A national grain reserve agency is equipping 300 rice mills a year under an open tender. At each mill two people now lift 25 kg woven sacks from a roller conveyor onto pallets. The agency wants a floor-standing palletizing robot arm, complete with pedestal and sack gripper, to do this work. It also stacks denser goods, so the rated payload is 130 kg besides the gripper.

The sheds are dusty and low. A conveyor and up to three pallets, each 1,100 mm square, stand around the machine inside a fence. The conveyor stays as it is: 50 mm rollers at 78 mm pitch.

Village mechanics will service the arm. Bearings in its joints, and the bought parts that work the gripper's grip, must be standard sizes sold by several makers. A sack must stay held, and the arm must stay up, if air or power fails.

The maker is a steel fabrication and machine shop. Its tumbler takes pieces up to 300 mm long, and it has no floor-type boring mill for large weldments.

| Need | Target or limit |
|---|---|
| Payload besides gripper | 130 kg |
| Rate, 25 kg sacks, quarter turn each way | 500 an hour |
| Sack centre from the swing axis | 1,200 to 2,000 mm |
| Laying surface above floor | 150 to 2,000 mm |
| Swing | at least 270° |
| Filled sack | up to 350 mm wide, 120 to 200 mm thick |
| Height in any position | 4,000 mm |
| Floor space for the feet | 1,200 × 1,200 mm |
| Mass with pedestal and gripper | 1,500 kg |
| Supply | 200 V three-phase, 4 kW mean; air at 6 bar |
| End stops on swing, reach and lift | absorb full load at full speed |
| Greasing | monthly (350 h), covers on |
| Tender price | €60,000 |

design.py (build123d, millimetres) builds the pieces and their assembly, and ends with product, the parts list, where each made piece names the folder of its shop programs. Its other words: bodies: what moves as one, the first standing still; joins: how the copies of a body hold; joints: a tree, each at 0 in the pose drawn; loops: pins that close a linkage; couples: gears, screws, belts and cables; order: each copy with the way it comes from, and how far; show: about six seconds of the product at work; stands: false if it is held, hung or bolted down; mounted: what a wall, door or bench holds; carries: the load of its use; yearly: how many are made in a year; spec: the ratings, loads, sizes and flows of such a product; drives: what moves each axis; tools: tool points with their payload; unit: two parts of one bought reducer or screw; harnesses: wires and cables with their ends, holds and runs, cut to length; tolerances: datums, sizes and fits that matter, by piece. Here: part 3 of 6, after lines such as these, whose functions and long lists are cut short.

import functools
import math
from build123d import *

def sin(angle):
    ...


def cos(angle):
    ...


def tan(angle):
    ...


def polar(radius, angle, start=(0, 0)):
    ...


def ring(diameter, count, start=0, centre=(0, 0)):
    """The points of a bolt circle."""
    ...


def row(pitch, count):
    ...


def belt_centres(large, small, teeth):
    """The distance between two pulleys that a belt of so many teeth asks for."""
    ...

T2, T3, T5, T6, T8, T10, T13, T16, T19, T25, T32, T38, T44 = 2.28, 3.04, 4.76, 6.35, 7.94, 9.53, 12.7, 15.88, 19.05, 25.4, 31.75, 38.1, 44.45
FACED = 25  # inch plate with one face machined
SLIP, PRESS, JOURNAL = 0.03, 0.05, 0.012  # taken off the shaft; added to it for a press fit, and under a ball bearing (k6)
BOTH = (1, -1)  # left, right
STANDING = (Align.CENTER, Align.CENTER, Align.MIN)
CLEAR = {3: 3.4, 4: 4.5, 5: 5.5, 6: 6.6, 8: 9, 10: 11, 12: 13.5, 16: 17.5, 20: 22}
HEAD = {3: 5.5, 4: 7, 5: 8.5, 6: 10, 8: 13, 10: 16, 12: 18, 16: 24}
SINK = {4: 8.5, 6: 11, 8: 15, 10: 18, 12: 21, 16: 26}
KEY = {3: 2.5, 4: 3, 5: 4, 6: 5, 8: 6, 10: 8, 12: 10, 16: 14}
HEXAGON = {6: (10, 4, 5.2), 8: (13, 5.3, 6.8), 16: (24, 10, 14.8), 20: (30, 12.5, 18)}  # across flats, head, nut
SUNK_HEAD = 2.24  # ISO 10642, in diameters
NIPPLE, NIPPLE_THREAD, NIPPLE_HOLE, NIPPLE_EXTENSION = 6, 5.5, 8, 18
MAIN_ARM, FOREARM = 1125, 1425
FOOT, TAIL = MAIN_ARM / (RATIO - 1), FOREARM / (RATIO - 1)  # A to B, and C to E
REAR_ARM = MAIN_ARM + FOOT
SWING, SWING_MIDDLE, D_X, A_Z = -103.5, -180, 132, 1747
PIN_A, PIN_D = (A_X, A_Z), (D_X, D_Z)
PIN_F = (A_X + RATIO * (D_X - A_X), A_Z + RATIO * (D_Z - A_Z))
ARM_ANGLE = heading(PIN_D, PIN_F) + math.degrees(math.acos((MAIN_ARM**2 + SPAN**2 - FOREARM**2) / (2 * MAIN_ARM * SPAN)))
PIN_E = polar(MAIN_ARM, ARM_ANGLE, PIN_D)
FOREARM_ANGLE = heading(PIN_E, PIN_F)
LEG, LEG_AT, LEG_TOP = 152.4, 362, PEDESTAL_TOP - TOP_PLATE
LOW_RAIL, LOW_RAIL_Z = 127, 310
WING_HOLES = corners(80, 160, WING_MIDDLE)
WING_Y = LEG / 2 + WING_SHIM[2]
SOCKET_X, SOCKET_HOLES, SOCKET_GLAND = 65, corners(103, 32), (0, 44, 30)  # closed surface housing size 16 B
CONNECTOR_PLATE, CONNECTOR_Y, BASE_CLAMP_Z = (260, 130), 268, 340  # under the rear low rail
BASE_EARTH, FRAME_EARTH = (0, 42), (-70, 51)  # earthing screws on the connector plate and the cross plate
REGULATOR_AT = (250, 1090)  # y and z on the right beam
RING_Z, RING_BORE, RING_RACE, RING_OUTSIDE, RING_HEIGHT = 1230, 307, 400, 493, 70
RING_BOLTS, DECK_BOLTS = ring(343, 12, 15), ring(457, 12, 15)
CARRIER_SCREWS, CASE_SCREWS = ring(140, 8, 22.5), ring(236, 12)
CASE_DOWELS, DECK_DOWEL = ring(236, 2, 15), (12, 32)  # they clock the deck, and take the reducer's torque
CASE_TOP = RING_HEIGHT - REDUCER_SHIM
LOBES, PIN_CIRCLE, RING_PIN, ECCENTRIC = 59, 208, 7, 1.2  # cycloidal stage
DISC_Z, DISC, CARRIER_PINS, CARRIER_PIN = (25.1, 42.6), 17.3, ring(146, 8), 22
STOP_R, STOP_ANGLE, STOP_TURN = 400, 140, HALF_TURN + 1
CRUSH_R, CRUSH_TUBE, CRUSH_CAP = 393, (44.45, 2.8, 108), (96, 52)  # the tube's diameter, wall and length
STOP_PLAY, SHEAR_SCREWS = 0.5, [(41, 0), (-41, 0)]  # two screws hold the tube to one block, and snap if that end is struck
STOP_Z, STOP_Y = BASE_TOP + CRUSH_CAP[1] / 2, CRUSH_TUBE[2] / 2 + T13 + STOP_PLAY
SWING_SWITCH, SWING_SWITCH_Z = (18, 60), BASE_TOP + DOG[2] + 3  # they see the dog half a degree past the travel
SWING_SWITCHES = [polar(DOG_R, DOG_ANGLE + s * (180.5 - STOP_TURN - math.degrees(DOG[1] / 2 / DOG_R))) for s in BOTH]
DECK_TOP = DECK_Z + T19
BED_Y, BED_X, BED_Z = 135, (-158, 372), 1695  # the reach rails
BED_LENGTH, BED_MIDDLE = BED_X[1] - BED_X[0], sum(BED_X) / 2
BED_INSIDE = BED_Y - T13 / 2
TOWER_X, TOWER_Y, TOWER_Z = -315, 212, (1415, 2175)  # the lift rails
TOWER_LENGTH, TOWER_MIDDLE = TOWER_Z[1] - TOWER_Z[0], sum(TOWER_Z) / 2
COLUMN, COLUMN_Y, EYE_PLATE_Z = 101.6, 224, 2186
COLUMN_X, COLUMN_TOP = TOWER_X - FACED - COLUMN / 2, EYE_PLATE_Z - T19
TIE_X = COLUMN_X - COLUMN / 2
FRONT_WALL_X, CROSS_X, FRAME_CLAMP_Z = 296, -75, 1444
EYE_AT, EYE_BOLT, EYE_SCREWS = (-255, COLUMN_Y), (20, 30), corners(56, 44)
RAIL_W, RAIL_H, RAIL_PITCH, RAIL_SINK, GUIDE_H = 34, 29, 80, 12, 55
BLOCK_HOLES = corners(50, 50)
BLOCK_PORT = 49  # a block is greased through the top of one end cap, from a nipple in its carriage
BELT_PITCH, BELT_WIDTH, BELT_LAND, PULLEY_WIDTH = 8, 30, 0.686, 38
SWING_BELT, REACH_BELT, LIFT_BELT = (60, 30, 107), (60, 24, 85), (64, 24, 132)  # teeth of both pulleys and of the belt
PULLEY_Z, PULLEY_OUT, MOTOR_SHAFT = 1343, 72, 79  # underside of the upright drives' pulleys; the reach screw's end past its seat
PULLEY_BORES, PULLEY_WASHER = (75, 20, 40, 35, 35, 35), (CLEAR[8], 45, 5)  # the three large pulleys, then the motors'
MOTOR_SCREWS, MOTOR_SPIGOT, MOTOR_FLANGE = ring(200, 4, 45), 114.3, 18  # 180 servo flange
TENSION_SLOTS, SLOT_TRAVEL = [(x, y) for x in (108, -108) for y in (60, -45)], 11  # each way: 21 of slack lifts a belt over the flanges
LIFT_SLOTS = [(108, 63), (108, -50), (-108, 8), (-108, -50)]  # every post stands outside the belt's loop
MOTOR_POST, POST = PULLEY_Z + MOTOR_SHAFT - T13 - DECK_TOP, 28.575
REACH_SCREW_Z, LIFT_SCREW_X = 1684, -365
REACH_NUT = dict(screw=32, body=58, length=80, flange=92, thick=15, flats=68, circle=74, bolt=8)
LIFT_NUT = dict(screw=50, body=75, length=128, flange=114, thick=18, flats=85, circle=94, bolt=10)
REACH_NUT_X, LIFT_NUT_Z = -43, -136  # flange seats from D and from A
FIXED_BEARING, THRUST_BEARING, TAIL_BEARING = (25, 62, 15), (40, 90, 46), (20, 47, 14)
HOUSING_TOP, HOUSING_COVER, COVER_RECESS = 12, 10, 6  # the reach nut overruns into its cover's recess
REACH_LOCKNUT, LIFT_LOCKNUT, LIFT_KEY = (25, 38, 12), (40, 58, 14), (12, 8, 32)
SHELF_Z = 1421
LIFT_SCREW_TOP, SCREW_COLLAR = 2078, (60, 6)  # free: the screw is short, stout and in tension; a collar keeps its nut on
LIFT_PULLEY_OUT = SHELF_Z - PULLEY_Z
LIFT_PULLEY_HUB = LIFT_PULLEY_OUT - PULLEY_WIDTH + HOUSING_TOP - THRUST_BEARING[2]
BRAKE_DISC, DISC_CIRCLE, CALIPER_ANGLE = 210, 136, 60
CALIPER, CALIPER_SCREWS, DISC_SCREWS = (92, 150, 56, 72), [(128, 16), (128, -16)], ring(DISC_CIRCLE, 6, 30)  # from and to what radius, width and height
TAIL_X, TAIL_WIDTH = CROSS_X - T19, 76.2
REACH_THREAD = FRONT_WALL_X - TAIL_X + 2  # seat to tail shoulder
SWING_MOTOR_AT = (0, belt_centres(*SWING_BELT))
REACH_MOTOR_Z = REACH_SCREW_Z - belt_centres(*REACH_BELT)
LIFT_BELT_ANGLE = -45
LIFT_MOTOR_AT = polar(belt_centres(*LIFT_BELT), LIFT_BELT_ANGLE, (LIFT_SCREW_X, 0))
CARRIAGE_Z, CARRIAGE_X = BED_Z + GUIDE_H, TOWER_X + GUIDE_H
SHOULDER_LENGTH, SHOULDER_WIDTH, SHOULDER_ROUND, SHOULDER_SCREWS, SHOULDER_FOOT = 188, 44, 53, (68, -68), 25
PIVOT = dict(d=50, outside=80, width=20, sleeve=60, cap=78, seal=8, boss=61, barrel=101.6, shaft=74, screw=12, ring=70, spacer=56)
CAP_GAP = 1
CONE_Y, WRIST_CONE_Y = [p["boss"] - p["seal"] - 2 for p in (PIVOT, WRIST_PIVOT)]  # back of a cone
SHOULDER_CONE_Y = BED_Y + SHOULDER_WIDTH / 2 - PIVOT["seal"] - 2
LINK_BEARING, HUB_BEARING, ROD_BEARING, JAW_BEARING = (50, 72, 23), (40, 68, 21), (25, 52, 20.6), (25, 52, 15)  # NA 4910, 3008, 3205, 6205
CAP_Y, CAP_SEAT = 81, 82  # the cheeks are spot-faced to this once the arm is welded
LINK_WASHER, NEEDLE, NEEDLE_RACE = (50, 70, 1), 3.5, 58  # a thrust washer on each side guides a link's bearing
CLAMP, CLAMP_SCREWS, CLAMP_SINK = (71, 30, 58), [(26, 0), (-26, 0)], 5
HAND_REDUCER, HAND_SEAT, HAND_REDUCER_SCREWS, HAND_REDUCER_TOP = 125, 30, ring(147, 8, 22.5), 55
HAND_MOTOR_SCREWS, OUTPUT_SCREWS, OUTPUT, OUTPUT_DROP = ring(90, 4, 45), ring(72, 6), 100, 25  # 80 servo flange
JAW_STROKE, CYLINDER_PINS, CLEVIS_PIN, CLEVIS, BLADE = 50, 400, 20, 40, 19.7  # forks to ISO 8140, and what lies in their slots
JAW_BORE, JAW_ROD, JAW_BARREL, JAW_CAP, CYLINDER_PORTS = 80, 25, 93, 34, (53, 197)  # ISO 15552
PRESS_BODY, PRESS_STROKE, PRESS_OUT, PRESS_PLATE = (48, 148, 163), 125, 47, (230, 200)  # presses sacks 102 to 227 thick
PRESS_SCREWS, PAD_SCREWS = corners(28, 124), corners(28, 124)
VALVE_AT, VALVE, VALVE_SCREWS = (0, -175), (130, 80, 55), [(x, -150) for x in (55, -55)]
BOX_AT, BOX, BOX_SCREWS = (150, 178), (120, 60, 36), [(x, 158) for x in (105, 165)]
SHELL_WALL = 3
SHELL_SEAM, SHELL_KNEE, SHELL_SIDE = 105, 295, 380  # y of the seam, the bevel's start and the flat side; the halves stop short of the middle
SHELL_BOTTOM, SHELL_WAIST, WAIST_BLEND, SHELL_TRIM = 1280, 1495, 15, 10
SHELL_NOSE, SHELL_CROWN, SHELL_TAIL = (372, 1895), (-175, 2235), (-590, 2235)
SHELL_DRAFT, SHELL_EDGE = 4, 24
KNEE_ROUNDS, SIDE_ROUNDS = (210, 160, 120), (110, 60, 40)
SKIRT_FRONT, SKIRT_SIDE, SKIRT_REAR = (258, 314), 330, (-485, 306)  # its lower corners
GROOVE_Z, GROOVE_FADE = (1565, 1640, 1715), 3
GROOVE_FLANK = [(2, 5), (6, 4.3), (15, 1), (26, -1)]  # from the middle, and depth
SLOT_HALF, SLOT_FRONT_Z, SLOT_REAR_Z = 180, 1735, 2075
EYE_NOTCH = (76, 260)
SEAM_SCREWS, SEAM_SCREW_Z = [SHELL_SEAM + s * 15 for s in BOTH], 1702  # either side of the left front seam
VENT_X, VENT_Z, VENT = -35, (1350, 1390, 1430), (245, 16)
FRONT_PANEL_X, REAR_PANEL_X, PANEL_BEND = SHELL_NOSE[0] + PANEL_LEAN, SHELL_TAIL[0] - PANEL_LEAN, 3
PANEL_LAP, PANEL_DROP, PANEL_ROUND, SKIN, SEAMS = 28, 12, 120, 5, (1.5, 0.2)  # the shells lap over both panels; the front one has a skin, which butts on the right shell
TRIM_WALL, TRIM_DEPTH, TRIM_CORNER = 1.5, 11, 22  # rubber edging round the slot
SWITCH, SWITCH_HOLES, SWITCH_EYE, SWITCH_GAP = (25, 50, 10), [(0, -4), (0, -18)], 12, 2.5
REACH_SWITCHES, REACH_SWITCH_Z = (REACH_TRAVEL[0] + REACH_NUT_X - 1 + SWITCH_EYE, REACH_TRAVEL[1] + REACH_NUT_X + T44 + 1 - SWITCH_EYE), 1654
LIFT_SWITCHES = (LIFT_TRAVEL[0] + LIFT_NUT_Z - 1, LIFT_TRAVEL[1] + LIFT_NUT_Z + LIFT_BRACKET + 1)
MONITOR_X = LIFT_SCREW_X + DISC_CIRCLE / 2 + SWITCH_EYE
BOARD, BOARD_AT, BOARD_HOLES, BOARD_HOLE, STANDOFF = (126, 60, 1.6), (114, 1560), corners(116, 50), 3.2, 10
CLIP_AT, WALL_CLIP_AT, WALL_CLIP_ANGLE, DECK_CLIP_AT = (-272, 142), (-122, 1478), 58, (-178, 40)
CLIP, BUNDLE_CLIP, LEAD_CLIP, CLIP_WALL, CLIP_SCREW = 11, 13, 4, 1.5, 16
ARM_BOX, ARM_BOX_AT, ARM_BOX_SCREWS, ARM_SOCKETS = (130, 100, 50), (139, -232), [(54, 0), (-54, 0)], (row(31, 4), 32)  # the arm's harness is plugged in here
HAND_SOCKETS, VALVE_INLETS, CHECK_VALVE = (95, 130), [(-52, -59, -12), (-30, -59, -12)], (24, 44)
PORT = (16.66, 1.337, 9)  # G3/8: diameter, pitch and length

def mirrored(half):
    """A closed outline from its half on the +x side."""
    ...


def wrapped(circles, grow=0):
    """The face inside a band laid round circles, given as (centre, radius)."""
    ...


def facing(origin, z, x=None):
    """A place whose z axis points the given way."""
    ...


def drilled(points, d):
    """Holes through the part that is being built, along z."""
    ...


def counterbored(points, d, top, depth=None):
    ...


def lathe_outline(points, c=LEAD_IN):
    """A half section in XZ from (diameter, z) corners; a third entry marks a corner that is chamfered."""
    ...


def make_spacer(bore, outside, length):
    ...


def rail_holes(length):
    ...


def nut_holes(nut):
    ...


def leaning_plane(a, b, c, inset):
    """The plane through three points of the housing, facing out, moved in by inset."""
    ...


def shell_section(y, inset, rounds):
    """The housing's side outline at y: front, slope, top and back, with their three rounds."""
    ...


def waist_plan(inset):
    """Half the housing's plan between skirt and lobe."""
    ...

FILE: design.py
def skirt(inset, waist, bottom):
    """What the housing keeps below its waist, where its sides lean in."""
    plan = waist_plan(0)
    feet = [SKIRT_FRONT] * 2 + [(0, SKIRT_SIDE)] + [SKIRT_REAR] * 2
    with BuildPart() as block:
        with Locations((0, SHELL_SEAM - SHELL_TRIM, SHELL_BOTTOM - SHELL_TRIM)):
            Box(4000, 1000, 1100, align=(Align.CENTER, Align.MIN, Align.MIN))
        for a, b, foot in zip(plan, plan[1:], feet):
            split(bisect_by=leaning_plane((*a, waist), (*b, waist), (*foot, bottom), inset), keep=Keep.BOTTOM)
        fillet([e for e in block.edges() if e.center().Y > SHELL_SEAM and e.bounding_box().size.Z > 100], SHELL_EDGE + 4 - inset)
    return block.part


def groove_contour(z, depth, inset):
    """One line along a groove, closed round the outside; the groove runs out on the front and the back."""
    (x0, y0), *_, (x1, y1) = waist_plan(inset - GROOVE_FADE)
    with BuildLine(Plane.XY.offset(z)) as contour:
        FilletPolyline((x0, y0), *waist_plan(inset + depth)[1:-1], (x1, y1), radius=SHELL_EDGE - inset - depth)
        Polyline((x1, y1), (-800, y1), (-800, 500), (600, 500), (600, y0), (x0, y0))
    return contour.wire()


@functools.cache
def shell_body(inset):
    """The left half of the housing as a solid, inset from its skin and running past the trim lines."""
    knee = SHELL_KNEE - 0.55 * inset
    sections = [shell_section(SHELL_SEAM - SHELL_TRIM, inset, KNEE_ROUNDS), shell_section(knee, inset, KNEE_ROUNDS), shell_section(SHELL_SIDE - inset, inset, SIDE_ROUNDS)]
    skirts = [skirt(inset, SHELL_WAIST + WAIST_BLEND, 2 * SHELL_BOTTOM - SHELL_WAIST), skirt(inset, SHELL_WAIST, SHELL_BOTTOM)]
    grooves = [Solid.make_loft([groove_contour(z + dz, depth, inset) for dz, depth in sorted(mirrored(GROOVE_FLANK))], ruled=True) for z in GROOVE_Z]
    with BuildPart() as body:
        add(Solid.make_loft(sections, ruled=True))
        for y in (knee, SHELL_SIDE - inset):
            fillet([e for e in body.edges() if abs(e.center().Y - y) < 0.01 and e.center().Z > SHELL_WAIST], SHELL_EDGE - inset)
        for block in skirts:
            add(block, mode=Mode.INTERSECT)
        add(grooves, mode=Mode.SUBTRACT)
    return body.part


def arm_slot():
    with BuildPart(mode=Mode.PRIVATE) as slot:  # between the lobes
        with BuildSketch(Plane.XZ):
            Polygon((500, SLOT_FRONT_Z), (500, 2400), (-700, 2400), (-700, SLOT_REAR_Z), (-300, SLOT_REAR_Z), (0, SLOT_FRONT_Z), align=None)
        extrude(amount=SLOT_HALF, both=True)
    return slot.part


@functools.cache
def shell_half():
    with BuildPart() as shell:
        add(shell_body(0))
        add(shell_body(SHELL_WALL), mode=Mode.SUBTRACT)
        split(bisect_by=Plane.XY.offset(SHELL_BOTTOM))
        split(bisect_by=Plane.ZX.offset(SHELL_SEAM))
        add(arm_slot(), mode=Mode.SUBTRACT)
        with Locations((EYE_AT[0], 0, SHELL_CROWN[1])):
            Box(EYE_NOTCH[0], 2 * EYE_NOTCH[1], 60, mode=Mode.SUBTRACT)
        with BuildSketch(Plane.XZ):
            with Locations(*[(VENT_X, z) for z in VENT_Z]):
                SlotOverall(*VENT)
        extrude(amount=-SHELL_SIDE, mode=Mode.SUBTRACT)
    return shell.part


def make_left_shell():
    with BuildPart() as shell:
        add(shell_half())
        with Locations(facing((FRONT_PANEL_X, SEAM_SCREWS[0], SEAM_SCREW_Z), (1, 0, 0))):
            Cylinder(CLEAR[5] / 2, 20, mode=Mode.SUBTRACT)
    return shell.part


def make_right_shell():
    with BuildPart() as shell:
        add(shell_half())
        mirror(about=Plane.XZ, mode=Mode.REPLACE)
    return shell.part


# ---- Bought parts


@functools.cache
def make_cap_screw(d, length):
    with BuildPart() as screw:  # ISO 4762
        revolve(lathe_outline([(0, -length), (d, -length, "c"), (d, 0), (HEAD[d], 0), (HEAD[d], d, "c"), (0, d)], d / 12), Axis.Z)
        with BuildSketch(Plane.XY.offset(d)):
            RegularPolygon(KEY[d] / 2, 6, major_radius=False)
        extrude(amount=-0.55 * d, mode=Mode.SUBTRACT)
    return screw.part


@functools.cache
def make_button_screw(d, length):
    head, high = 1.75 * d, 0.55 * d
    with BuildPart() as screw:  # ISO 7380
        revolve(lathe_outline([(0, -length), (d, -length, "c"), (d, 0), (head, 0), (head, 0.5), (0.8 * head, 0.65 * high), (d - 0.8, high), (0, high)], 0.5), Axis.Z)
        with BuildSketch(Plane.XY.offset(high)):
            RegularPolygon((KEY[d] - 1) / 2, 6, major_radius=False)
        extrude(amount=-d / 3, mode=Mode.SUBTRACT)
    return screw.part


@functools.cache
def make_sunk_screw(d, length):
    head = SUNK_HEAD * d
    with BuildPart() as screw:  # ISO 10642
        revolve(lathe_outline([(0, -length), (d, -length, "c"), (d, (d - head) / 2), (head, 0), (0, 0)], 0.5), Axis.Z)
        with BuildSketch():
            RegularPolygon((KEY[d] - 1) / 2, 6, major_radius=False)
        extrude(amount=-d / 3, mode=Mode.SUBTRACT)
    return screw.part


def make_set_screw(d, length):
    with BuildPart() as screw:  # ISO 4026
        revolve(lathe_outline([(0, -length), (d, -length, "c"), (d, 0), (0, 0)], d / 6), Axis.Z)
        with BuildSketch():
            RegularPolygon(d / 4, 6, major_radius=False)
        extrude(amount=-d / 3, mode=Mode.SUBTRACT)
    return screw.part


def make_hex_bolt(d, length):
    with BuildPart() as bolt:  # ISO 4017
        with BuildSketch():
            RegularPolygon(HEXAGON[d][0] / 2, 6, major_radius=False)
        extrude(amount=HEXAGON[d][1])
        revolve(lathe_outline([(0, -length), (d, -length, "c"), (d, 0), (0, 0)]), Axis.Z)
    return bolt.part


def make_nut(d, thin=None):
    with BuildPart() as nut:  # ISO 4032, or ISO 4035 if thin
        with BuildSketch():
            RegularPolygon(HEXAGON[d][0] / 2, 6, major_radius=False)
            Circle(d / 2, mode=Mode.SUBTRACT)
        extrude(amount=thin or HEXAGON[d][2])
    return nut.part


def make_washer(bore, outside, thick):
    with BuildPart() as washer:
        Cylinder(outside / 2, thick, align=STANDING)
        Hole(bore / 2)
    return washer.part


def make_pin(d, start, end):
    with BuildPart() as pin:  # a dowel or a threaded rod
        revolve(lathe_outline([(0, start), (d, start, "c"), (d, end, "c"), (0, end)]), Axis.Z)
    return pin.part


def make_spring_pin(d, length, wall=0.8, taper=0.75, slot=0.48):
    with BuildPart() as pin:  # ISO 8752, as fitted
        with Locations((0, 0, -length / 2)):
            Cylinder(d / 2, length)
            chamfer(pin.edges().filter_by(GeomType.CIRCLE), taper, wall / 2)
            Cylinder(d / 2 - wall, length, mode=Mode.SUBTRACT)
        with Locations((0, -d / 2, -length / 2)):
            Box(slot, d, length, mode=Mode.SUBTRACT)
    return pin.part


def make_circlip(groove, thick):
    with BuildPart() as clip:  # DIN 471
        with BuildSketch():
            with Locations((-0.5, 0)):
                Circle(groove / 2 + 2.5)
            with Locations((groove / 2 + 1.5, 0)):
                RectangleRounded(5, 11, 2)
            Circle(groove / 2, mode=Mode.SUBTRACT)
            Rectangle(groove, 2, align=(Align.MIN, Align.CENTER), mode=Mode.SUBTRACT)
        extrude(amount=thick)
    return clip.part


def slot_band(inset):
    """The part of the housing's left half that lies beside the slot, as a solid."""
    return Solid.make_loft([shell_section(y, inset, KNEE_ROUNDS) for y in (SHELL_SEAM, SLOT_HALF + 2 * TRIM_DEPTH)], ruled=True)


@functools.cache
def make_left_edging():
    edge = slot_band(0) - slot_band(SHELL_WALL) - arm_slot()
    with BuildPart() as edging:
        for z, way in ((SLOT_FRONT_Z, 1), (SLOT_REAR_Z, -1)):
            with BuildSketch(Plane.YZ.offset(EYE_AT[0])):
                for grow, mode in ((TRIM_DEPTH, Mode.ADD), (-TRIM_WALL, Mode.SUBTRACT)):
                    with Locations((0, z - grow)):
                        RectangleRounded(2 * (SLOT_HALF + grow), 700, TRIM_CORNER + TRIM_WALL + grow, align=(Align.CENTER, Align.MIN), mode=mode)
            extrude(amount=way * 700)
        add(slot_band(-TRIM_WALL) - slot_band(SHELL_WALL + TRIM_WALL), mode=Mode.INTERSECT)
        add(edge, mode=Mode.SUBTRACT)
    return edging.part


def make_right_edging():
    with BuildPart() as edging:
        add(make_left_edging())
        mirror(about=Plane.XZ, mode=Mode.REPLACE)
    return edging.part


def make_front_edging():
    with BuildPart() as edging:  # the skin's top edge is x = 0
        with Locations((TRIM_WALL, 0, SKIN / 2)):
            Box(TRIM_WALL + TRIM_DEPTH, 2 * SHELL_SEAM - sum(SEAMS), SKIN + 2 * TRIM_WALL, align=(Align.MAX, Align.CENTER, Align.CENTER))
        Box(TRIM_DEPTH, 2 * SHELL_SEAM, SKIN, align=(Align.MAX, Align.CENTER, Align.MIN), mode=Mode.SUBTRACT)
    return edging.part


def make_key(width, height, length):
    with BuildPart() as key:  # DIN 6885 A
        with BuildSketch():
            SlotOverall(length, width)
        extrude(amount=height)
    return key.part


def make_clevis_pin():
    d, half = CLEVIS_PIN - 0.05, CLEVIS / 2
    with BuildPart() as pin:
        revolve(lathe_outline([(0, half + 4), (26, half + 4, "c"), (26, half), (d, half), (d, -half), (19, -half), (19, -half - 1.3), (d, -half - 1.3),
                               (d, -half - 4, "c"), (0, -half - 4)]), Axis.Z)
    return pin.part


def make_eye_bolt():
    d, length = EYE_BOLT
    with BuildPart() as bolt:  # DIN 580 M20
        revolve(lathe_outline([(0, -length), (d, -length, "c"), (d, 0), (40, 0), (40, 7), (28, 14), (0, 14)]), Axis.Z)
        with Locations(facing((0, 0, 36.5), (0, 1, 0))):
            Torus(28, 8)
    return bolt.part


def nipple_head():
    return lathe_outline([(0, 0), (6, 0), (4.9, 1.4), (4.9, 2.8), (6.5, 3.8), (6.5, 4.9), (3.2, 7.5), (0, 7.5)])


def nipple_body(flats, height):
    with BuildPart(mode=Mode.PRIVATE) as body:
        with BuildSketch():
            RegularPolygon(flats / 2, 6, major_radius=False, rotation=30)
        extrude(amount=height)
        revolve(lathe_outline([(0, -NIPPLE_THREAD), (NIPPLE, -NIPPLE_THREAD, "c"), (NIPPLE, 0), (0, 0)], 0.6), Axis.Z)
        with Locations((0, 0, -NIPPLE_THREAD)):
            Cylinder(1.25, NIPPLE_THREAD + height - 2, align=STANDING, mode=Mode.SUBTRACT)
    return body.part


def make_grease_nipple():
    with BuildPart() as nipple:  # DIN 71412 A
        add(nipple_body(7, 3))
        with Locations((0, 0, 3)):
            add(Solid.revolve(nipple_head(), 360, Axis.Z))
    return nipple.part


def make_angled_nipple():
    with BuildPart() as nipple:  # DIN 71412 C
        add(nipple_body(9, 12.5))
        with Locations(facing((4.5, 0, 8), (1, 0, 0))):
            add(Solid.revolve(nipple_head(), 360, Axis.Z))
    return nipple.part


def make_nipple_extension():
    with BuildPart() as extension:
        add(nipple_body(9, NIPPLE_EXTENSION))
        with Locations((0, 0, NIPPLE_EXTENSION)):
            Hole(NIPPLE / 2, NIPPLE_HOLE)
    return extension.part


def make_buffer(d, height, stud):
    with BuildPart() as buffer:
        revolve(lathe_outline([(0, -2 * stud), (stud, -2 * stud), (stud, 0), (d, 0), (d, height, "c"), (0, height)], 3), Axis.Z)
    return buffer.part


def make_clamp(bore):
    with BuildPart() as clamp:
        Box(*CLAMP, align=STANDING)
        fillet(clamp.edges().filter_by(Axis.Z), 8)
        with Locations(facing((0, 0, CLAMP[2] / 2), (0, 1, 0))):
            Cylinder(bore / 2, CLAMP[1], mode=Mode.SUBTRACT)
        with Locations(*[(x, y, CLAMP[2]) for x, y in CLAMP_SCREWS]):
            CounterBoreHole(CLEAR[6] / 2, SINK[6] / 2, CLAMP_SINK)
    return clamp.part


def make_cable_clip(bore):
    middle = bore / 2 + CLIP_WALL
    with BuildPart() as clip:
        with BuildSketch(Plane.YZ):
            with Locations((0, middle)):
                Circle(middle)
            Rectangle(23, 2.5, align=(Align.MIN, Align.MIN))
            with Locations((0, middle)):
                Circle(bore / 2, mode=Mode.SUBTRACT)
        extrude(amount=6.5, both=True)
        drilled([(0, CLIP_SCREW)], CLEAR[6])
    return clip.part


def make_standoff():
    with BuildPart() as standoff:
        with BuildSketch():
            RegularPolygon(2.75, 6, major_radius=False)
        extrude(amount=STANDOFF)
        Cylinder(1.5, 12)
        with Locations((0, 0, STANDOFF)):
            Hole(1.5, 7)
    return standoff.part


def make_switch():
    with BuildPart() as switch:
        Box(*SWITCH, align=STANDING)
        fillet(switch.edges().filter_by(Axis.Z), 3)
        counterbored(SWITCH_HOLES, 4, SWITCH[2])
    return switch.part


def make_swing_switch():
    d, length = SWING_SWITCH
    with BuildPart() as switch:  # with its lock nut
        add(make_pin(d, 0, length))
        with BuildSketch(Plane.XY.offset(DECK_TOP - SWING_SWITCH_Z)):
            RegularPolygon(12, 6, major_radius=False)
        extrude(amount=4)
    return switch.part


def make_lift_brake():
    inner, outer, width, height = CALIPER
    with BuildPart() as caliper:  # hangs below z = 0, beside the screw's axis
        with Locations((inner, 0, 0)):
            Box(outer - inner, width, height, align=(Align.MIN, Align.CENTER, Align.MAX))
        fillet(caliper.edges().filter_by(Axis.Z), 8)
        with Locations((0, 0, PULLEY_Z + PULLEY_WIDTH + T5 / 2 - SHELF_Z + FACED)):
            Cylinder(BRAKE_DISC / 2 + 2, T5 + 0.8, mode=Mode.SUBTRACT)  # its pads, lifted
        with Locations(*CALIPER_SCREWS):
            Hole(4, 18)
    return caliper.part


def make_arm_box():
    with BuildPart() as box:
        Box(*ARM_BOX, align=STANDING)
        fillet(box.edges().filter_by(Axis.Z), 6)
        counterbored(ARM_BOX_SCREWS, 6, ARM_BOX[2])
    return box.part


def make_base_socket():
    with BuildPart() as socket:  # closed behind its insert; its mouth points along +z, and the cables enter by a gland
        Box(113, 43, 5, align=STANDING)
        Box(93, 43, 67, align=STANDING)
        with Locations((0, 0, 67)):
            Box(80, 33, 24, mode=Mode.SUBTRACT)
        with Locations(facing(SOCKET_GLAND, (0, -1, 0))):
            Cylinder(22, 25, align=STANDING)
        drilled(SOCKET_HOLES, CLEAR[4])
    return socket.part


def make_regulator():
    with BuildPart() as unit:  # filter and regulator; y is up
        Box(72, 40, 4, align=STANDING)
        with Locations((0, 0, 32)):
            Box(40, 50, 56)
        with Locations(facing((0, 0, 35), (0, 1, 0))):
            add(Solid.revolve(lathe_outline([(0, -125), (12, -125), (12, -112), (36, -100), (36, 0), (32, 0), (32, 70, "c"), (0, 70)], 3), 360, Axis.Z))
        with Locations((0, 0, 60)):
            Cylinder(19, 20, align=STANDING)
        drilled(CLAMP_SCREWS, CLEAR[6])
    return unit.part


@functools.cache
def make_outer_ring(bore, outside, width, rows=1):
    ball = 0.29 * (outside - bore)
    with BuildPart() as race:
        revolve(lathe_outline([((bore + outside) / 2 + 0.7 * ball, 0), (outside, 0, "c"), (outside, width, "c"), ((bore + outside) / 2 + 0.7 * ball, width)]), Axis.Z)
        with Locations(*[(0, 0, width / 2 + z) for z in row(width / rows, rows)]):
            Torus((bore + outside) / 4, ball / 2 + 0.05, mode=Mode.SUBTRACT)
    return race.part


@functools.cache
def make_inner_ring(bore, outside, width, rows=1):
    ball, middle = 0.29 * (outside - bore), (bore + outside) / 2
    with BuildPart() as race:
        revolve(lathe_outline([(bore, 0, "c"), (middle - 0.7 * ball, 0), (middle - 0.7 * ball, width), (bore, width, "c")]), Axis.Z)
        with Locations(*[(x, y, width / 2 + z) for x, y in ring(middle, int(2 * middle / ball), 10) for z in row(width / rows, rows)]):
            Sphere(ball / 2)
    return race.part

def make_needle_outer():
    (_, outside, width), lip, track = LINK_BEARING, NEEDLE_RACE + 1, NEEDLE_RACE + 2 * NEEDLE
    with BuildPart() as race:  # 1 narrower than the inner ring
        revolve(lathe_outline([(lip, 0.5), (outside, 0.5, "c"), (outside, width - 0.5, "c"), (lip, width - 0.5), (lip, width - 4), (track, width - 4), (track, 4), (lip, 4)]), Axis.Z)
    return race.part


def make_needle_inner():
    bore, _, width = LINK_BEARING
    with BuildPart() as race:
        add(make_spacer(bore, NEEDLE_RACE, width))
        with Locations(*[(x, y, width / 2) for x, y in ring(NEEDLE_RACE + NEEDLE - 0.1, 30, 6)]):
            Cylinder(NEEDLE / 2, width - 8.1)
    return race.part


def make_cup(p):
    outside, width, gap = p["outside"], 0.775 * p["width"], p["outside"] - p["d"]
    with BuildPart() as cup:  # a taper roller bearing's outer ring, its back on z = 0
        revolve(lathe_outline([(outside - 0.42 * gap, 0), (outside, 0, "c"), (outside, width), (outside - 0.42 * gap + 2 * width * tan(15), width)]), Axis.Z)
    return cup.part


def make_cone(p):
    bore, width, gap = p["d"], p["width"], p["outside"] - p["d"]
    roller = 0.22 * gap
    track = (p["outside"] - 0.42 * gap) / 2 + 0.47 * width * tan(15) - (roller / 2 + 0.05) / cos(15)
    with BuildPart() as cone:  # the inner ring with its rollers
        revolve(lathe_outline([(bore, 0), (bore + 0.16 * gap, 0), (bore + 0.42 * gap, width), (bore, width, "c")]), Axis.Z)
        with Locations(*[Rot(0, 0, 20 * k + 10) * Pos(track, 0, 0.47 * width) * Rot(0, 15, 0) for k in range(18)]):
            Cylinder(roller / 2, 0.65 * width)
    return cone.part


def make_seal(p):
    lip, outside, width = p["sleeve"] - SLIP, p["outside"], p["seal"]
    with BuildPart() as seal:
        revolve(lathe_outline([(outside, 0), (outside, width), (lip + 2, width), (lip, 2), (lip + 4, 1), (lip + 5, width - 2), (outside - 4, width - 2), (outside - 4, 0)]), Axis.Z)
    return seal.part


def rail_section(play):
    wide, waist = RAIL_W / 2 + play, 12.5 + play
    half = [(wide, 0), (wide, 13), (waist, 17), (waist, 20), (wide, 23), (wide, RAIL_H - 1.5 + play), (wide - 1.5, RAIL_H + play)]
    return Face(Wire.make_polygon([(0, y, z) for y, z in mirrored(half)]))


def make_rail(length):
    with BuildPart() as rail:
        extrude(rail_section(0), length / 2, both=True)
        with Locations(*[(x, y, RAIL_H) for x, y in rail_holes(length)]):
            CounterBoreHole(CLEAR[8] / 2, 7, RAIL_SINK)
    return rail.part


def make_rail_block():
    with BuildPart() as block:
        with Locations((0, 0, 7.5)):
            Box(80, 70, GUIDE_H - 7.5, align=STANDING)
            Box(112.4, 68, GUIDE_H - 10, align=STANDING)  # end caps with wipers
        extrude(rail_section(0.1), 60, both=True, mode=Mode.SUBTRACT)
        with Locations((BLOCK_PORT, 0, GUIDE_H)):
            Cylinder(6, 5, align=(Align.CENTER, Align.CENTER, Align.MAX))  # grease port with its O-ring
            Hole(1.5, 10)
        with Locations(*[(x, y, GUIDE_H) for x, y in BLOCK_HOLES]):
            Hole(4, 12)
    return block.part


def make_slewing_inner():
    with BuildPart() as race:
        add(make_spacer(RING_BORE, RING_RACE - 3, RING_HEIGHT - 10))
        with Locations(*[(x, y, RING_HEIGHT / 2) for x, y in ring(RING_RACE, 36, 5)]):
            Sphere(12.5)
        counterbored(RING_BOLTS, 16, RING_HEIGHT - 10)
    return race.part


def make_slewing_outer():
    with BuildPart() as race:
        with Locations((0, 0, 10)):
            add(make_spacer(RING_RACE + 3, RING_OUTSIDE, RING_HEIGHT - 10))
        with Locations((0, 0, RING_HEIGHT / 2)):
            Torus(RING_RACE / 2, 12.6, mode=Mode.SUBTRACT)
        with Locations(*[(x, y, RING_HEIGHT) for x, y in DECK_BOLTS]):
            Hole(8, 32)
    return race.part


def make_reducer_case():
    with BuildPart() as case:
        revolve(lathe_outline([(170.1, 4), (260, 4, "c"), (260, CASE_TOP, "c"), (110, CASE_TOP), (110, 95, "c"), (75.1, 95), (75.1, 60), (PIN_CIRCLE, 60),
                               (PIN_CIRCLE, 25), (180, 25), (180, 14), (170.1, 14)]), Axis.Z)
        with Locations(*[(x, y, 25) for x, y in ring(PIN_CIRCLE, (LOBES + 1) // 2, 360 / (LOBES + 1))]):  # every second pin is fitted
            Cylinder(RING_PIN / 2, 35, align=STANDING)
        with Locations(*[(x, y, CASE_TOP) for x, y in CASE_SCREWS]):
            Hole(6, 24)
        with Locations(*[(y, -x, RING_HEIGHT) for x, y in CASE_DOWELS]):
            Hole(DECK_DOWEL[0] / 2, DECK_DOWEL[1] / 2)
    return case.part


def make_reducer_carrier():
    with BuildPart() as carrier:
        revolve(lathe_outline([(75.1, 0), (169.96, 0, "c"), (169.96, 14.1), (179.8, 14.1), (179.8, 25), (75.1, 25)]), Axis.Z)
        with Locations(*[(x, y, 25) for x, y in CARRIER_PINS]):
            Cylinder(CARRIER_PIN / 2, 34, align=STANDING)
        with Locations(*CARRIER_SCREWS):
            Cylinder(6, 22, align=STANDING, mode=Mode.SUBTRACT)
    return carrier.part


def make_reducer_disc(side):
    """A cycloidal disc about its own middle; side 1 sits on the eccentric toward +x."""
    pins, lobed = LOBES + 1, []
    for k in range(8 * LOBES):
        t = 360 * k / (8 * LOBES)
        centre = Vector(polar(PIN_CIRCLE / 2, t)) - Vector(polar(side * ECCENTRIC, pins * t))
        outward = (Vector(polar(PIN_CIRCLE / 2, t)) - Vector(polar(side * ECCENTRIC * pins, pins * t))).normalized()
        lobed.append(centre - outward * (RING_PIN / 2 + 0.15))
    with BuildPart() as disc:
        extrude(Face(Wire([Edge.make_three_point_arc(lobed[k - 1], lobed[k], lobed[k + 1]) for k in range(0, len(lobed), 2)])), DISC, dir=(0, 0, 1))
        drilled([(0, 0)], 100)
        drilled(CARRIER_PINS, CARRIER_PIN + 2 * ECCENTRIC + 0.2)
    return disc.part


def key_of(d):
    """Width and height above the shaft of the DIN 6885 key in a shaft of this diameter; the hollow 75 has a 6 x 6, which leaves 3 of its wall."""
    return {19: (6, 2.5), 20: (6, 2.5), 35: (10, 3), 40: (12, 3), 75: (6, 2.5)}[d]


def shaft_key(d, start, length):
    width, above = key_of(d)
    return Solid.make_box(above + 2, width, length, Plane((d / 2 - 2, -width / 2, start)))


def make_reducer_input():
    seat_z = PULLEY_Z - RING_Z
    with BuildPart() as shaft:
        with Locations((0, 0, 10)):
            Cylinder(37.5, seat_z + PULLEY_WIDTH - 10, align=STANDING)
        with Locations(*[(s * ECCENTRIC, 0, z) for s, z in zip(BOTH, DISC_Z)]):
            Cylinder(49.95, DISC, align=STANDING)  # eccentrics with their roller bearings
        with Locations((0, 0, seat_z - 3)):
            Cylinder(42, 6)  # the pulley stands on this collar
        add(shaft_key(75, seat_z + 4, 30))
        drilled([(0, 0)], 62)
    return shaft.part


def pitch_radius(teeth):
    return teeth * BELT_PITCH / (2 * math.pi)


def belt_point(belt, s, out):
    """The point s along a belt's pitch line, anticlockwise from the far side of its large pulley, and out from it."""
    large, small, centres = pitch_radius(belt[0]), pitch_radius(belt[1]), belt_centres(*belt)
    s %= belt[2] * BELT_PITCH
    if s > belt[2] * BELT_PITCH / 2:
        x, y = belt_point(belt, belt[2] * BELT_PITCH - s, out)
        return x, -y
    leave = -math.degrees(math.acos((large - small) / centres))
    wrap, run = large * math.radians(180 + leave), -centres * sin(leave)
    if s < wrap:
        return polar(large + out, 180 + math.degrees(s / large))
    if s < wrap + run:
        return polar(s - wrap, leave + 90, polar(large + out, leave))
    return polar(small + out, leave + math.degrees((s - wrap - run) / small), (centres, 0))


def make_belt(belt):
    tooth = [(-2.5, 0), (-1.2, 2.9), (1.2, 2.9), (2.5, 0)]
    inside = [belt_point(belt, k * BELT_PITCH + u, -BELT_LAND - depth) for k in range(belt[2]) for u, depth in tooth]
    back = wrapped([((0, 0), pitch_radius(belt[0])), ((belt_centres(*belt), 0), pitch_radius(belt[1]))], 1.55)
    with BuildPart() as band:
        extrude(Face(back.outer_wire(), [Wire.make_polygon(inside)]), BELT_WIDTH, dir=(0, 0, 1))
    return band.part


@functools.cache
def make_pulley(teeth, bore):
    tip = pitch_radius(teeth) - BELT_LAND - 0.04
    width, above = key_of(bore)
    with BuildPart() as pulley:
        with BuildSketch():
            Circle(tip)
            with PolarLocations(tip - 0.5, teeth):
                Circle(2.85, mode=Mode.SUBTRACT)
        extrude(amount=PULLEY_WIDTH)
        with Locations((0, 0, 1.5), (0, 0, PULLEY_WIDTH - 1.5)):
            Cylinder(tip + 3.5, 3)
        drilled([(0, 0)], bore)
        Box(bore / 2 + above + 0.3, width, PULLEY_WIDTH, align=(Align.MIN, Align.CENTER, Align.MIN), mode=Mode.SUBTRACT)
        with Locations(facing((0, 0, PULLEY_WIDTH / 2), (-1, 0, 0))):
            Cylinder(3, tip + 1, align=STANDING, mode=Mode.SUBTRACT)
    return pulley.part


def make_lift_pulley():
    bore = THRUST_BEARING[0]
    with BuildPart() as pulley:  # the locknut draws its hub against the bearing's inner ring
        add(make_pulley(LIFT_BELT[0], bore))
        with BuildSketch(Plane.XY.offset(PULLEY_WIDTH)):
            Circle(27)
            Circle(bore / 2, mode=Mode.SUBTRACT)
            Rectangle(bore / 2 + key_of(bore)[1] + 0.3, LIFT_KEY[0], align=(Align.MIN, Align.CENTER), mode=Mode.SUBTRACT)
        extrude(amount=LIFT_PULLEY_HUB)
        drilled(DISC_SCREWS, CLEAR[8])
    return pulley.part


def motor_sockets(length, backward):
    """Mouth and direction of a large motor's power and encoder sockets, which swivel."""
    if backward:
        return [((106, y, 75), (0, 0, 1)) for y in (-20, 14)]
    return [((106, 0, z), (0, 1, 0)) for z in (126, 156)]


def make_motor(length, backward=False):
    with BuildPart() as motor:  # its flange lies on z = 0, its shaft points down
        with BuildSketch():
            RectangleRounded(180, 180, 16)
        extrude(amount=MOTOR_FLANGE)
        with BuildSketch():
            RegularPolygon(88, 8, major_radius=False, rotation=22.5)
        extrude(amount=length - 35)
        Cylinder(58, length, align=STANDING)  # encoder cap
        Cylinder((MOTOR_SPIGOT - SLIP) / 2, 6)
        for at, out in motor_sockets(length, backward):
            with Locations(facing(Vector(at) - Vector(out) * 15, out, (1, 0, 0)) * Pos(-3, 0)):
                Box(34, 28, 30)
        revolve(lathe_outline([(0, -3), (40.1, -3), (40.1, 25), (101, 25), (101, length - 80), (30.1, length - 80), (30.1, length - 65), (131, length - 65), (131, length - 55),
                               (30.1, length - 55), (30.1, length - 22), (71, length - 22), (71, length - 16), (0, length - 16)]), Axis.Z, mode=Mode.SUBTRACT)
        drilled(MOTOR_SCREWS, CLEAR[12])
    return motor.part


def make_rotor(length):
    with BuildPart() as rotor:  # shaft, magnets, brake disc and encoder disc
        revolve(lathe_outline([(0, 16 - MOTOR_SHAFT), (8, 16 - MOTOR_SHAFT), (8, -MOTOR_SHAFT), (35, -MOTOR_SHAFT, "c"), (35, -4),
                               (40, -4), (40, 25.1), (100, 25.1), (100, length - 80.1), (30, length - 80.1), (30, length - 64.7), (130, length - 64.7),
                               (130, length - 55.3), (30, length - 55.3), (30, length - 20), (68, length - 20), (68, length - 18), (0, length - 18)]), Axis.Z)
        add(shaft_key(35, -75, 50))
    return rotor.part


def make_reach_screw():
    d, length = REACH_NUT["screw"], REACH_THREAD
    clip, fixed, tail = length + TAIL_BEARING[2], FIXED_BEARING[0] + JOURNAL, TAIL_BEARING[0] + JOURNAL
    with BuildPart() as screw:  # z = 0 is its housing's seat
        revolve(lathe_outline([(0, -PULLEY_OUT), (20, -PULLEY_OUT, "c"), (20, -34), (25, -34), (25, -18), (fixed, -17), (fixed, HOUSING_TOP), (d, HOUSING_TOP, "c"), (d, length - 3),
                               (26, length - 3), (26, length), (tail, length), (tail, clip), (19, clip), (19, clip + 1.3), (20, clip + 1.3), (20, clip + 4, "c"), (0, clip + 4)]), Axis.Z)
        add(shaft_key(20, 4 - PULLEY_OUT, 30))
    return screw.part


def lift_key_place():
    """The floor of the keyway in the lift screw."""
    bore = THRUST_BEARING[0]
    return facing((bore / 2 + key_of(bore)[1] - LIFT_KEY[1], 0, PULLEY_WIDTH / 2 + 2 - LIFT_PULLEY_OUT), (1, 0, 0), (0, 0, 1))


def make_lift_screw():
    (bore, _, width), d = THRUST_BEARING, LIFT_NUT["screw"]
    end, top = -LIFT_PULLEY_OUT - LIFT_LOCKNUT[2] - 1, LIFT_SCREW_TOP - SHELF_Z
    with BuildPart() as screw:  # z = 0 is its housing's seat
        revolve(lathe_outline([(0, end), (bore, end, "c"), (bore, HOUSING_TOP - width), (bore + JOURNAL, HOUSING_TOP - width + 1), (bore + JOURNAL, HOUSING_TOP),
                               (d, HOUSING_TOP, "c"), (d, top, "c"), (8, top), (8, top - 20), (0, top - 20)]), Axis.Z)
        with Locations(lift_key_place()):
            add(make_key(*LIFT_KEY), mode=Mode.SUBTRACT)
    return screw.part


def nut_port(nut):
    """The grease port in the rim of a ball nut's flange."""
    return facing((nut["flange"] / 2, 0, -nut["thick"] / 2), (1, 0, 0), (0, 0, -1))


def make_ball_nut(nut):
    with BuildPart() as body:  # the flange's seat is z = 0
        with BuildSketch():
            Circle(nut["flange"] / 2)
            Rectangle(nut["flange"], nut["flats"], mode=Mode.INTERSECT)
        extrude(amount=-nut["thick"])
        Cylinder((nut["body"] - SLIP) / 2, nut["length"] - nut["thick"], align=STANDING)
        drilled([(0, 0)], nut["screw"])
        with Locations(Rot(180, 0, 0)):
            counterbored(nut_holes(nut), nut["bolt"], nut["thick"])
        with Locations(nut_port(nut)):
            Hole(NIPPLE / 2, NIPPLE_HOLE)
            Hole(1.5, nut["flange"] / 2)
    return body.part


def make_locknut(bore, outside, thick):
    with BuildPart() as nut:
        add(make_spacer(bore, outside, thick))
        with PolarLocations(outside / 2, 4):
            Box(4, 5, 30, mode=Mode.SUBTRACT)
    return nut.part


def make_hand_reducer_case():
    top = HAND_REDUCER_TOP
    with BuildPart() as case:  # the vee is the race of its crossed roller bearing
        revolve(lathe_outline([(OUTPUT + 0.1, -12), (165, -12, "c"), (165, 0), (HAND_REDUCER - 0.06, 0), (HAND_REDUCER - 0.06, 20), (118, 20), (118, top, "c"), (70, top), (70, top - 4),
                               (40.1, top - 4), (40.1, 36.1), (97, 36.1), (97, 14), (OUTPUT + 0.1, 14), (OUTPUT + 0.1, 8), (OUTPUT + 12.1, 2), (OUTPUT + 0.1, -4)]), Axis.Z)
        drilled(HAND_REDUCER_SCREWS, CLEAR[8])
        with Locations(*[(x, y, top) for x, y in HAND_MOTOR_SCREWS]):
            Hole(3, 14)
    return case.part


def make_hand_reducer_output():
    d = OUTPUT - SLIP
    with BuildPart() as output:
        revolve(lathe_outline([(0, -OUTPUT_DROP), (d, -OUTPUT_DROP, "c"), (d, -4), (d + 12, 2), (d, 8), (d, 13.9), (0, 13.9)]), Axis.Z)
        with Locations(*[(x, y, -OUTPUT_DROP) for x, y in OUTPUT_SCREWS]):
            Cylinder(4, 16, align=STANDING, mode=Mode.SUBTRACT)
    return output.part


def make_hand_reducer_input():
    with BuildPart() as crank:
        revolve(lathe_outline([(0, 14), (96, 14), (96, 36), (40, 36), (40, 50), (19, 50), (19, 18), (0, 18)]), Axis.Z)
        add(shaft_key(19, 18, 32), mode=Mode.SUBTRACT)
    return crank.part


def make_hand_motor():
    with BuildPart() as motor:
        with BuildSketch():
            RectangleRounded(80, 80, 7)
        extrude(amount=8)
        with BuildSketch():
            RegularPolygon(39, 8, major_radius=False, rotation=22.5)
        extrude(amount=150)
        Cylinder((70 - SLIP) / 2, 6)
        with Locations(*[facing((38, 0, z), (1, 0, 0)) for z in HAND_SOCKETS]):
            Cylinder(10, 14, align=STANDING)
        revolve(lathe_outline([(0, -3), (20.1, -3), (20.1, 14), (45, 14), (45, 90), (15.1, 90), (15.1, 104), (57, 104), (57, 110), (0, 110)]), Axis.Z, mode=Mode.SUBTRACT)
        drilled(HAND_MOTOR_SCREWS, CLEAR[6])
    return motor.part


def make_hand_rotor():
    with BuildPart() as rotor:
        revolve(lathe_outline([(0, -35), (19, -35, "c"), (19, -4), (20, -4), (20, 14.1), (44, 14.1), (44, 89.9), (15, 89.9), (15, 104.3), (56, 104.3), (56, 109.7), (0, 109.7)]), Axis.Z)
        add(shaft_key(19, -32, 25))
    return rotor.part


def clevis(x, way, root, slot):
    """A fork round a pin at x; its root and the floor of its slot lie so far that way along the cylinder."""
    with BuildPart(mode=Mode.PRIVATE) as fork:
        with BuildSketch() as outline:
            with Locations((x + way * (root - CLEVIS / 2) / 2, 0)):
                Rectangle(root + CLEVIS / 2, CLEVIS)
            fillet(outline.vertices().group_by(Axis.X)[0 if way > 0 else -1], 17)
        extrude(amount=CLEVIS / 2, both=True)
        with Locations((x, 0)):
            Box(2 * slot, CLEVIS, BLADE + 0.3, mode=Mode.SUBTRACT)
        drilled([(x, 0)], CLEVIS_PIN)
    return fork.part


def make_jaw_cylinder():
    rear, front = CYLINDER_PORTS
    with BuildPart() as barrel:  # its rear pin is the origin
        with Locations((rear, 0), (front, 0)):
            Box(JAW_CAP, JAW_BARREL, JAW_BARREL)
        with Locations(((rear + front) / 2, 0)):
            Box(front - rear, JAW_BARREL - 5, JAW_BARREL - 5)
        chamfer(barrel.edges().filter_by(Axis.X), 8)
        add(clevis(0, 1, rear - JAW_CAP / 2, rear - JAW_CAP / 2 - 2))
        with Locations(facing((front + JAW_CAP / 2, 0, 0), (1, 0, 0))):
            Cylinder(22.5, 30, align=STANDING)
        with Locations(facing((front, -JAW_BARREL / 2, 0), (0, -1, 0))):
            Box(CHECK_VALVE[0], CHECK_VALVE[0], 26, align=STANDING)  # flow control, with an outlet for the pilot line
        with Locations(facing((rear, -JAW_BARREL / 2, 0), (0, -1, 0))):
            Hole(PORT[0] / 2, PORT[2] + 3)
        with Locations(facing((rear + JAW_CAP, 0, 0), (1, 0, 0))):
            Cylinder(JAW_BORE / 2, JAW_STROKE + 26, align=STANDING, mode=Mode.SUBTRACT)
            Cylinder(JAW_ROD / 2 + 0.05, front, align=STANDING, mode=Mode.SUBTRACT)
    return barrel.part


def make_jaw_piston():
    start = CYLINDER_PORTS[0] + JAW_CAP + JAW_STROKE
    with BuildPart() as rod:
        with Locations(facing((start, 0, 0), (1, 0, 0))):
            Cylinder(JAW_BORE / 2 - 0.05, 26, align=STANDING)
            Cylinder(JAW_ROD / 2, CYLINDER_PINS - 2 * CLEVIS - start, align=STANDING)
        add(clevis(CYLINDER_PINS, -1, 2 * CLEVIS, CLEVIS))
    return rod.part


def make_check_valve():
    size, height = CHECK_VALVE
    with BuildPart() as valve:  # traps the air that shuts a jaw, until the line that opens it is under pressure
        Box(size, size, 26, align=STANDING)
        revolve(lathe_outline([(0, -PORT[2]), (PORT[0], -PORT[2], "c"), (PORT[0], 0), (size - 2, 0), (size - 2, height, "c"), (0, height)]), Axis.Z)
    return valve.part


def make_press_cylinder():
    with BuildPart() as body:  # its mounting face is z = 0, its rods leave along +z
        Box(*PRESS_BODY, align=STANDING)
        chamfer(body.edges().filter_by(Axis.Z), 3)
        with Locations((0, 0, 12)):
            Cylinder(16, PRESS_STROKE + 12, align=STANDING, mode=Mode.SUBTRACT)
        with Locations((0, 0, 12), (0, 39, 2), (0, -39, 2)):
            Cylinder(8.05, PRESS_BODY[2], align=STANDING, mode=Mode.SUBTRACT)
        with Locations(*PRESS_SCREWS):
            Cylinder(3, 14, align=STANDING, mode=Mode.SUBTRACT)
    return body.part


def make_press_piston():
    face = PRESS_BODY[2] + 4
    with BuildPart() as rods:
        with Locations((0, 0, 12)):
            Cylinder(15.95, 12, align=STANDING)
        with Locations((0, 0, 12), (0, 39, 12), (0, -39, 12)):
            Cylinder(8, face - 12, align=STANDING)
        with Locations((0, 0, face)):
            Box(PRESS_BODY[0] - 4, PRESS_BODY[1] - 4, 12, align=STANDING)
        drilled(PAD_SCREWS, 6)
    return rods.part


def make_valve_block():
    with BuildPart() as block:  # hangs below z = 0
        Box(*VALVE, align=(Align.CENTER, Align.CENTER, Align.MAX))
        with Locations(*[(x + 22, -VALVE[1] / 2, -VALVE[2] / 2) for x in row(27, 3)]):
            Box(24, 24, 36)  # solenoids
        with Locations(*[(x, y + 7, z - 8) for x, y, z in VALVE_INLETS]):
            Box(17, 31, 16)  # elbows for the cable and the air
        with Locations(facing((-VALVE[0] / 2, -15, -VALVE[2] / 2), (-1, 0, 0))):
            Cylinder(12, 18, align=STANDING)  # pressure switch
        with Locations(*[facing((x - VALVE_AT[0], y - VALVE_AT[1], -VALVE[2]), (0, 0, -1)) for x, y in VALVE_SCREWS]):
            CounterBoreHole(CLEAR[6] / 2, SINK[6] / 2, 6)
    return block.part


def make_sensor_box():
    with BuildPart() as box:
        Box(*BOX, align=STANDING)
        fillet(box.edges().filter_by(Axis.Z), 6)
        with Locations((0, 4, -25)):
            Cylinder(9, 25, align=STANDING)  # the lens looks down on the sack, inside the side plate
        counterbored([(x - BOX_AT[0], y - BOX_AT[1]) for x, y in BOX_SCREWS], 6, BOX[2])
    return box.part


# ---- Places


def link(pin, angle=0):
    """On a pin of the arm: x runs along the link, y to the robot's left."""
    return TURN * Pos(pin[0], 0, pin[1]) * Rot(0, -angle, 0)


def outward(places, y):
    """Left and right of each place, at y from the arm's plane, with z pointing out."""
    return [place * Pos(0, s * y, 0) * Rot(-90 * s, 0, 0) for place in places for s in BOTH]


def sidelong(y, x=0, z=0):
    """For a plate that is drawn in side view; its thickness runs to the right from y."""
    return Pos(x, y, z) * Rot(90, 0, 0)


def crosswise(x, z, y=0, way=1):
    """For a plate that stands across the arm's plane; its thickness runs that way along x."""
    return facing((x, y, z), (way, 0, 0), (0, way, 0))


def on(places, points, z=0, way=1):
    """At these points of each place, facing up or down."""
    return [place * facing((x, y, z), (0, 0, way), (1, 0, 0)) for place in places for x, y in points]


def lifted(places, *heights):
    return [place * Pos(0, 0, z) for place in places for z in heights]


def on_jaw_shaft(x, thick):
    return facing((x + thick / 2, 0, 0), (-1, 0, 0), (0, 0, 1))


TURN = Rot(0, 0, SWING)
LEGS = [Pos(a * LEG_AT, b * LEG_AT) * Rot(0, 0, 90 - 90 * a) for a in BOTH for b in BOTH]
WING_BOLTS = outward([leg * Pos(x, 0, T25 + z) for leg in LEGS for x, z in WING_HOLES], WING_Y + T10)
SIDES = [Rot(0, 0, 90 * k) * Pos(0, -LEG_AT) for k in range(4)]
CONNECTORS = facing((0, CONNECTOR_Y, LOW_RAIL_Z - T6), (0, 0, -1), (1, 0, 0))
SOCKETS = on([CONNECTORS], [(SOCKET_X, 0), (-SOCKET_X, 0)])
REGULATOR = crosswise(LEG_AT + LEG / 2, REGULATOR_AT[1], REGULATOR_AT[0])
STOP = Rot(0, 0, STOP_ANGLE) * Pos(CRUSH_R, 0, STOP_Z)
STOP_BLOCKS = [STOP * facing((0, s * STOP_Y, 0), (0, s, 0), (-s, 0, 0)) for s in BOTH]
CRUSH_CAPS = outward([STOP * Pos(0, STOP_PLAY)], CRUSH_TUBE[2] / 2)
REDUCER = TURN * Pos(0, 0, RING_Z) * Rot(0, 0, 90)
COLUMNS = [TURN * Pos(COLUMN_X, s * COLUMN_Y) for s in BOTH]
EYE_SEATS = on(COLUMNS, [(EYE_AT[0] - COLUMN_X, 0)], EYE_PLATE_Z + T38)
BED_RAILS = [TURN * Pos(BED_MIDDLE, s * BED_Y, BED_Z) for s in BOTH]
BED_BARS = [rail * Rot(0, 0, turn) for rail, turn in zip(BED_RAILS, (0, 180))]
TOWER_RAILS = [TURN * facing((TOWER_X, s * TOWER_Y, TOWER_MIDDLE), (1, 0, 0), (0, 0, 1)) for s in BOTH]

# The reach and lift screws at their housings' seats; then the swing, reach and lift drives, x toward the motor
SHELF = TURN * Pos(LIFT_SCREW_X, 0, SHELF_Z)
HOUSINGS = [TURN * facing((FRONT_WALL_X, 0, REACH_SCREW_Z), (-1, 0, 0), (0, 0, -1)), SHELF]
SCREWS = [HOUSINGS[0], SHELF * Rot(0, 0, LIFT_BELT_ANGLE)]
TAIL_END = SCREWS[0] * Pos(0, 0, REACH_THREAD)
CALIPER_AT = SHELF * Pos(0, 0, -FACED) * Rot(0, 0, CALIPER_ANGLE)
BELTS = [SWING_BELT, REACH_BELT, LIFT_BELT]
LARGE_PULLEYS = [REDUCER * Pos(0, 0, PULLEY_Z - RING_Z), SCREWS[0] * Pos(0, 0, -PULLEY_OUT), SCREWS[1] * Pos(0, 0, -LIFT_PULLEY_OUT)]
SMALL_PULLEYS = [place * Pos(belt_centres(*belt), 0) * Rot(0, 0, belt[2] % 2 * 180 / belt[1]) for place, belt in zip(LARGE_PULLEYS, BELTS)]
MOTORS = [TURN * Pos(*SWING_MOTOR_AT, DECK_TOP + MOTOR_POST + T13) * Rot(0, 0, 180), TURN * facing((FRONT_WALL_X - T13, 0, REACH_MOTOR_Z), (-1, 0, 0), (0, 1, 0)),
          TURN * Pos(*LIFT_MOTOR_AT, DECK_TOP + MOTOR_POST + T13)]
ROTORS = [Location(motor.position, pulley.orientation) for motor, pulley in zip(MOTORS, SMALL_PULLEYS)]
PULLEY_SCREWS = [place * facing((-bore / 2 - 6, 0, PULLEY_WIDTH / 2), (-1, 0, 0)) for place, bore in zip(LARGE_PULLEYS + SMALL_PULLEYS, PULLEY_BORES)]
SLOTS = on(MOTORS[:2], TENSION_SLOTS) + on(MOTORS[2:], LIFT_SLOTS)
SHAFT_ENDS = on(ROTORS[::2], [(0, 0)], -MOTOR_SHAFT, -1)
REACH_TAIL = TURN * crosswise(TAIL_X, REACH_SCREW_Z, way=-1)
REACH_CARRIAGE, LIFT_CARRIAGE = TURN * Pos(D_X, 0, CARRIAGE_Z), TURN * crosswise(CARRIAGE_X, A_Z)
NUTS = [TURN * crosswise(D_X + REACH_NUT_X, REACH_SCREW_Z), TURN * Pos(LIFT_SCREW_X, 0, A_Z + LIFT_NUT_Z) * Rot(0, 0, -90)]
SWITCHES = ([TURN * sidelong(BED_INSIDE, x, REACH_SWITCH_Z) * Rot(0, 0, 90 * s) for x, s in zip(REACH_SWITCHES, BOTH)]
            + [TURN * facing((TIE_X, 0, z), (1, 0, 0), (0, 0, 1)) for z in LIFT_SWITCHES] + [TURN * Pos(MONITOR_X, 0, DECK_TOP + T5) * Rot(0, 0, 90)])
SWING_SENSORS = on([TURN], SWING_SWITCHES, SWING_SWITCH_Z)
JUNCTION = TURN * facing((TIE_X + STANDOFF, *BOARD_AT), (1, 0, 0), (0, 0, 1))
ARM_PLUGS = TURN * Pos(*ARM_BOX_AT, DECK_TOP)
# Cable clips: shelf, bed wall, the wrist's cable and hose, deck, two on the duct, then the leads on the bed wall and the tie plate
CLIPS = [TURN * Pos(*CLIP_AT, SHELF_Z), TURN * sidelong(BED_INSIDE, *WALL_CLIP_AT) * Rot(0, 0, WALL_CLIP_ANGLE)]
EARTHS = [CONNECTORS * Pos(*BASE_EARTH), TURN * crosswise(CROSS_X, FRAME_CLAMP_Z) * Pos(*FRAME_EARTH)]

# The linkage
MAIN, REAR, FORE = link(PIN_D, ARM_ANGLE), link(PIN_A, ARM_ANGLE), link(PIN_E, FOREARM_ANGLE)
SHOULDER, ELBOW, WRIST = link(PIN_D), link(PIN_E), link(PIN_F)
SHORT = link(PIN_D, FOREARM_ANGLE + 180)
AT_B, AT_C, AT_E = REAR * Pos(FOOT, 0), REAR * Pos(REAR_ARM, 0), MAIN * Pos(MAIN_ARM, 0)
BOSSES = [REAR, AT_C, AT_E]
TAPERS = outward(BOSSES, CONE_Y - PIVOT["width"]) + outward([SHOULDER], SHOULDER_CONE_Y - PIVOT["width"])
SEALS = outward(BOSSES, CONE_Y + 1.5) + outward([SHOULDER], SHOULDER_CONE_Y + 1.5) + outward([SHOULDER], BED_Y - SHOULDER_WIDTH / 2 + 0.5)
CAPS = outward([REAR, AT_B, AT_C], CAP_Y)[::2]
SLIDING_CAPS = outward([*BOSSES, AT_B], CAP_Y + CAP_GAP)[1::2]
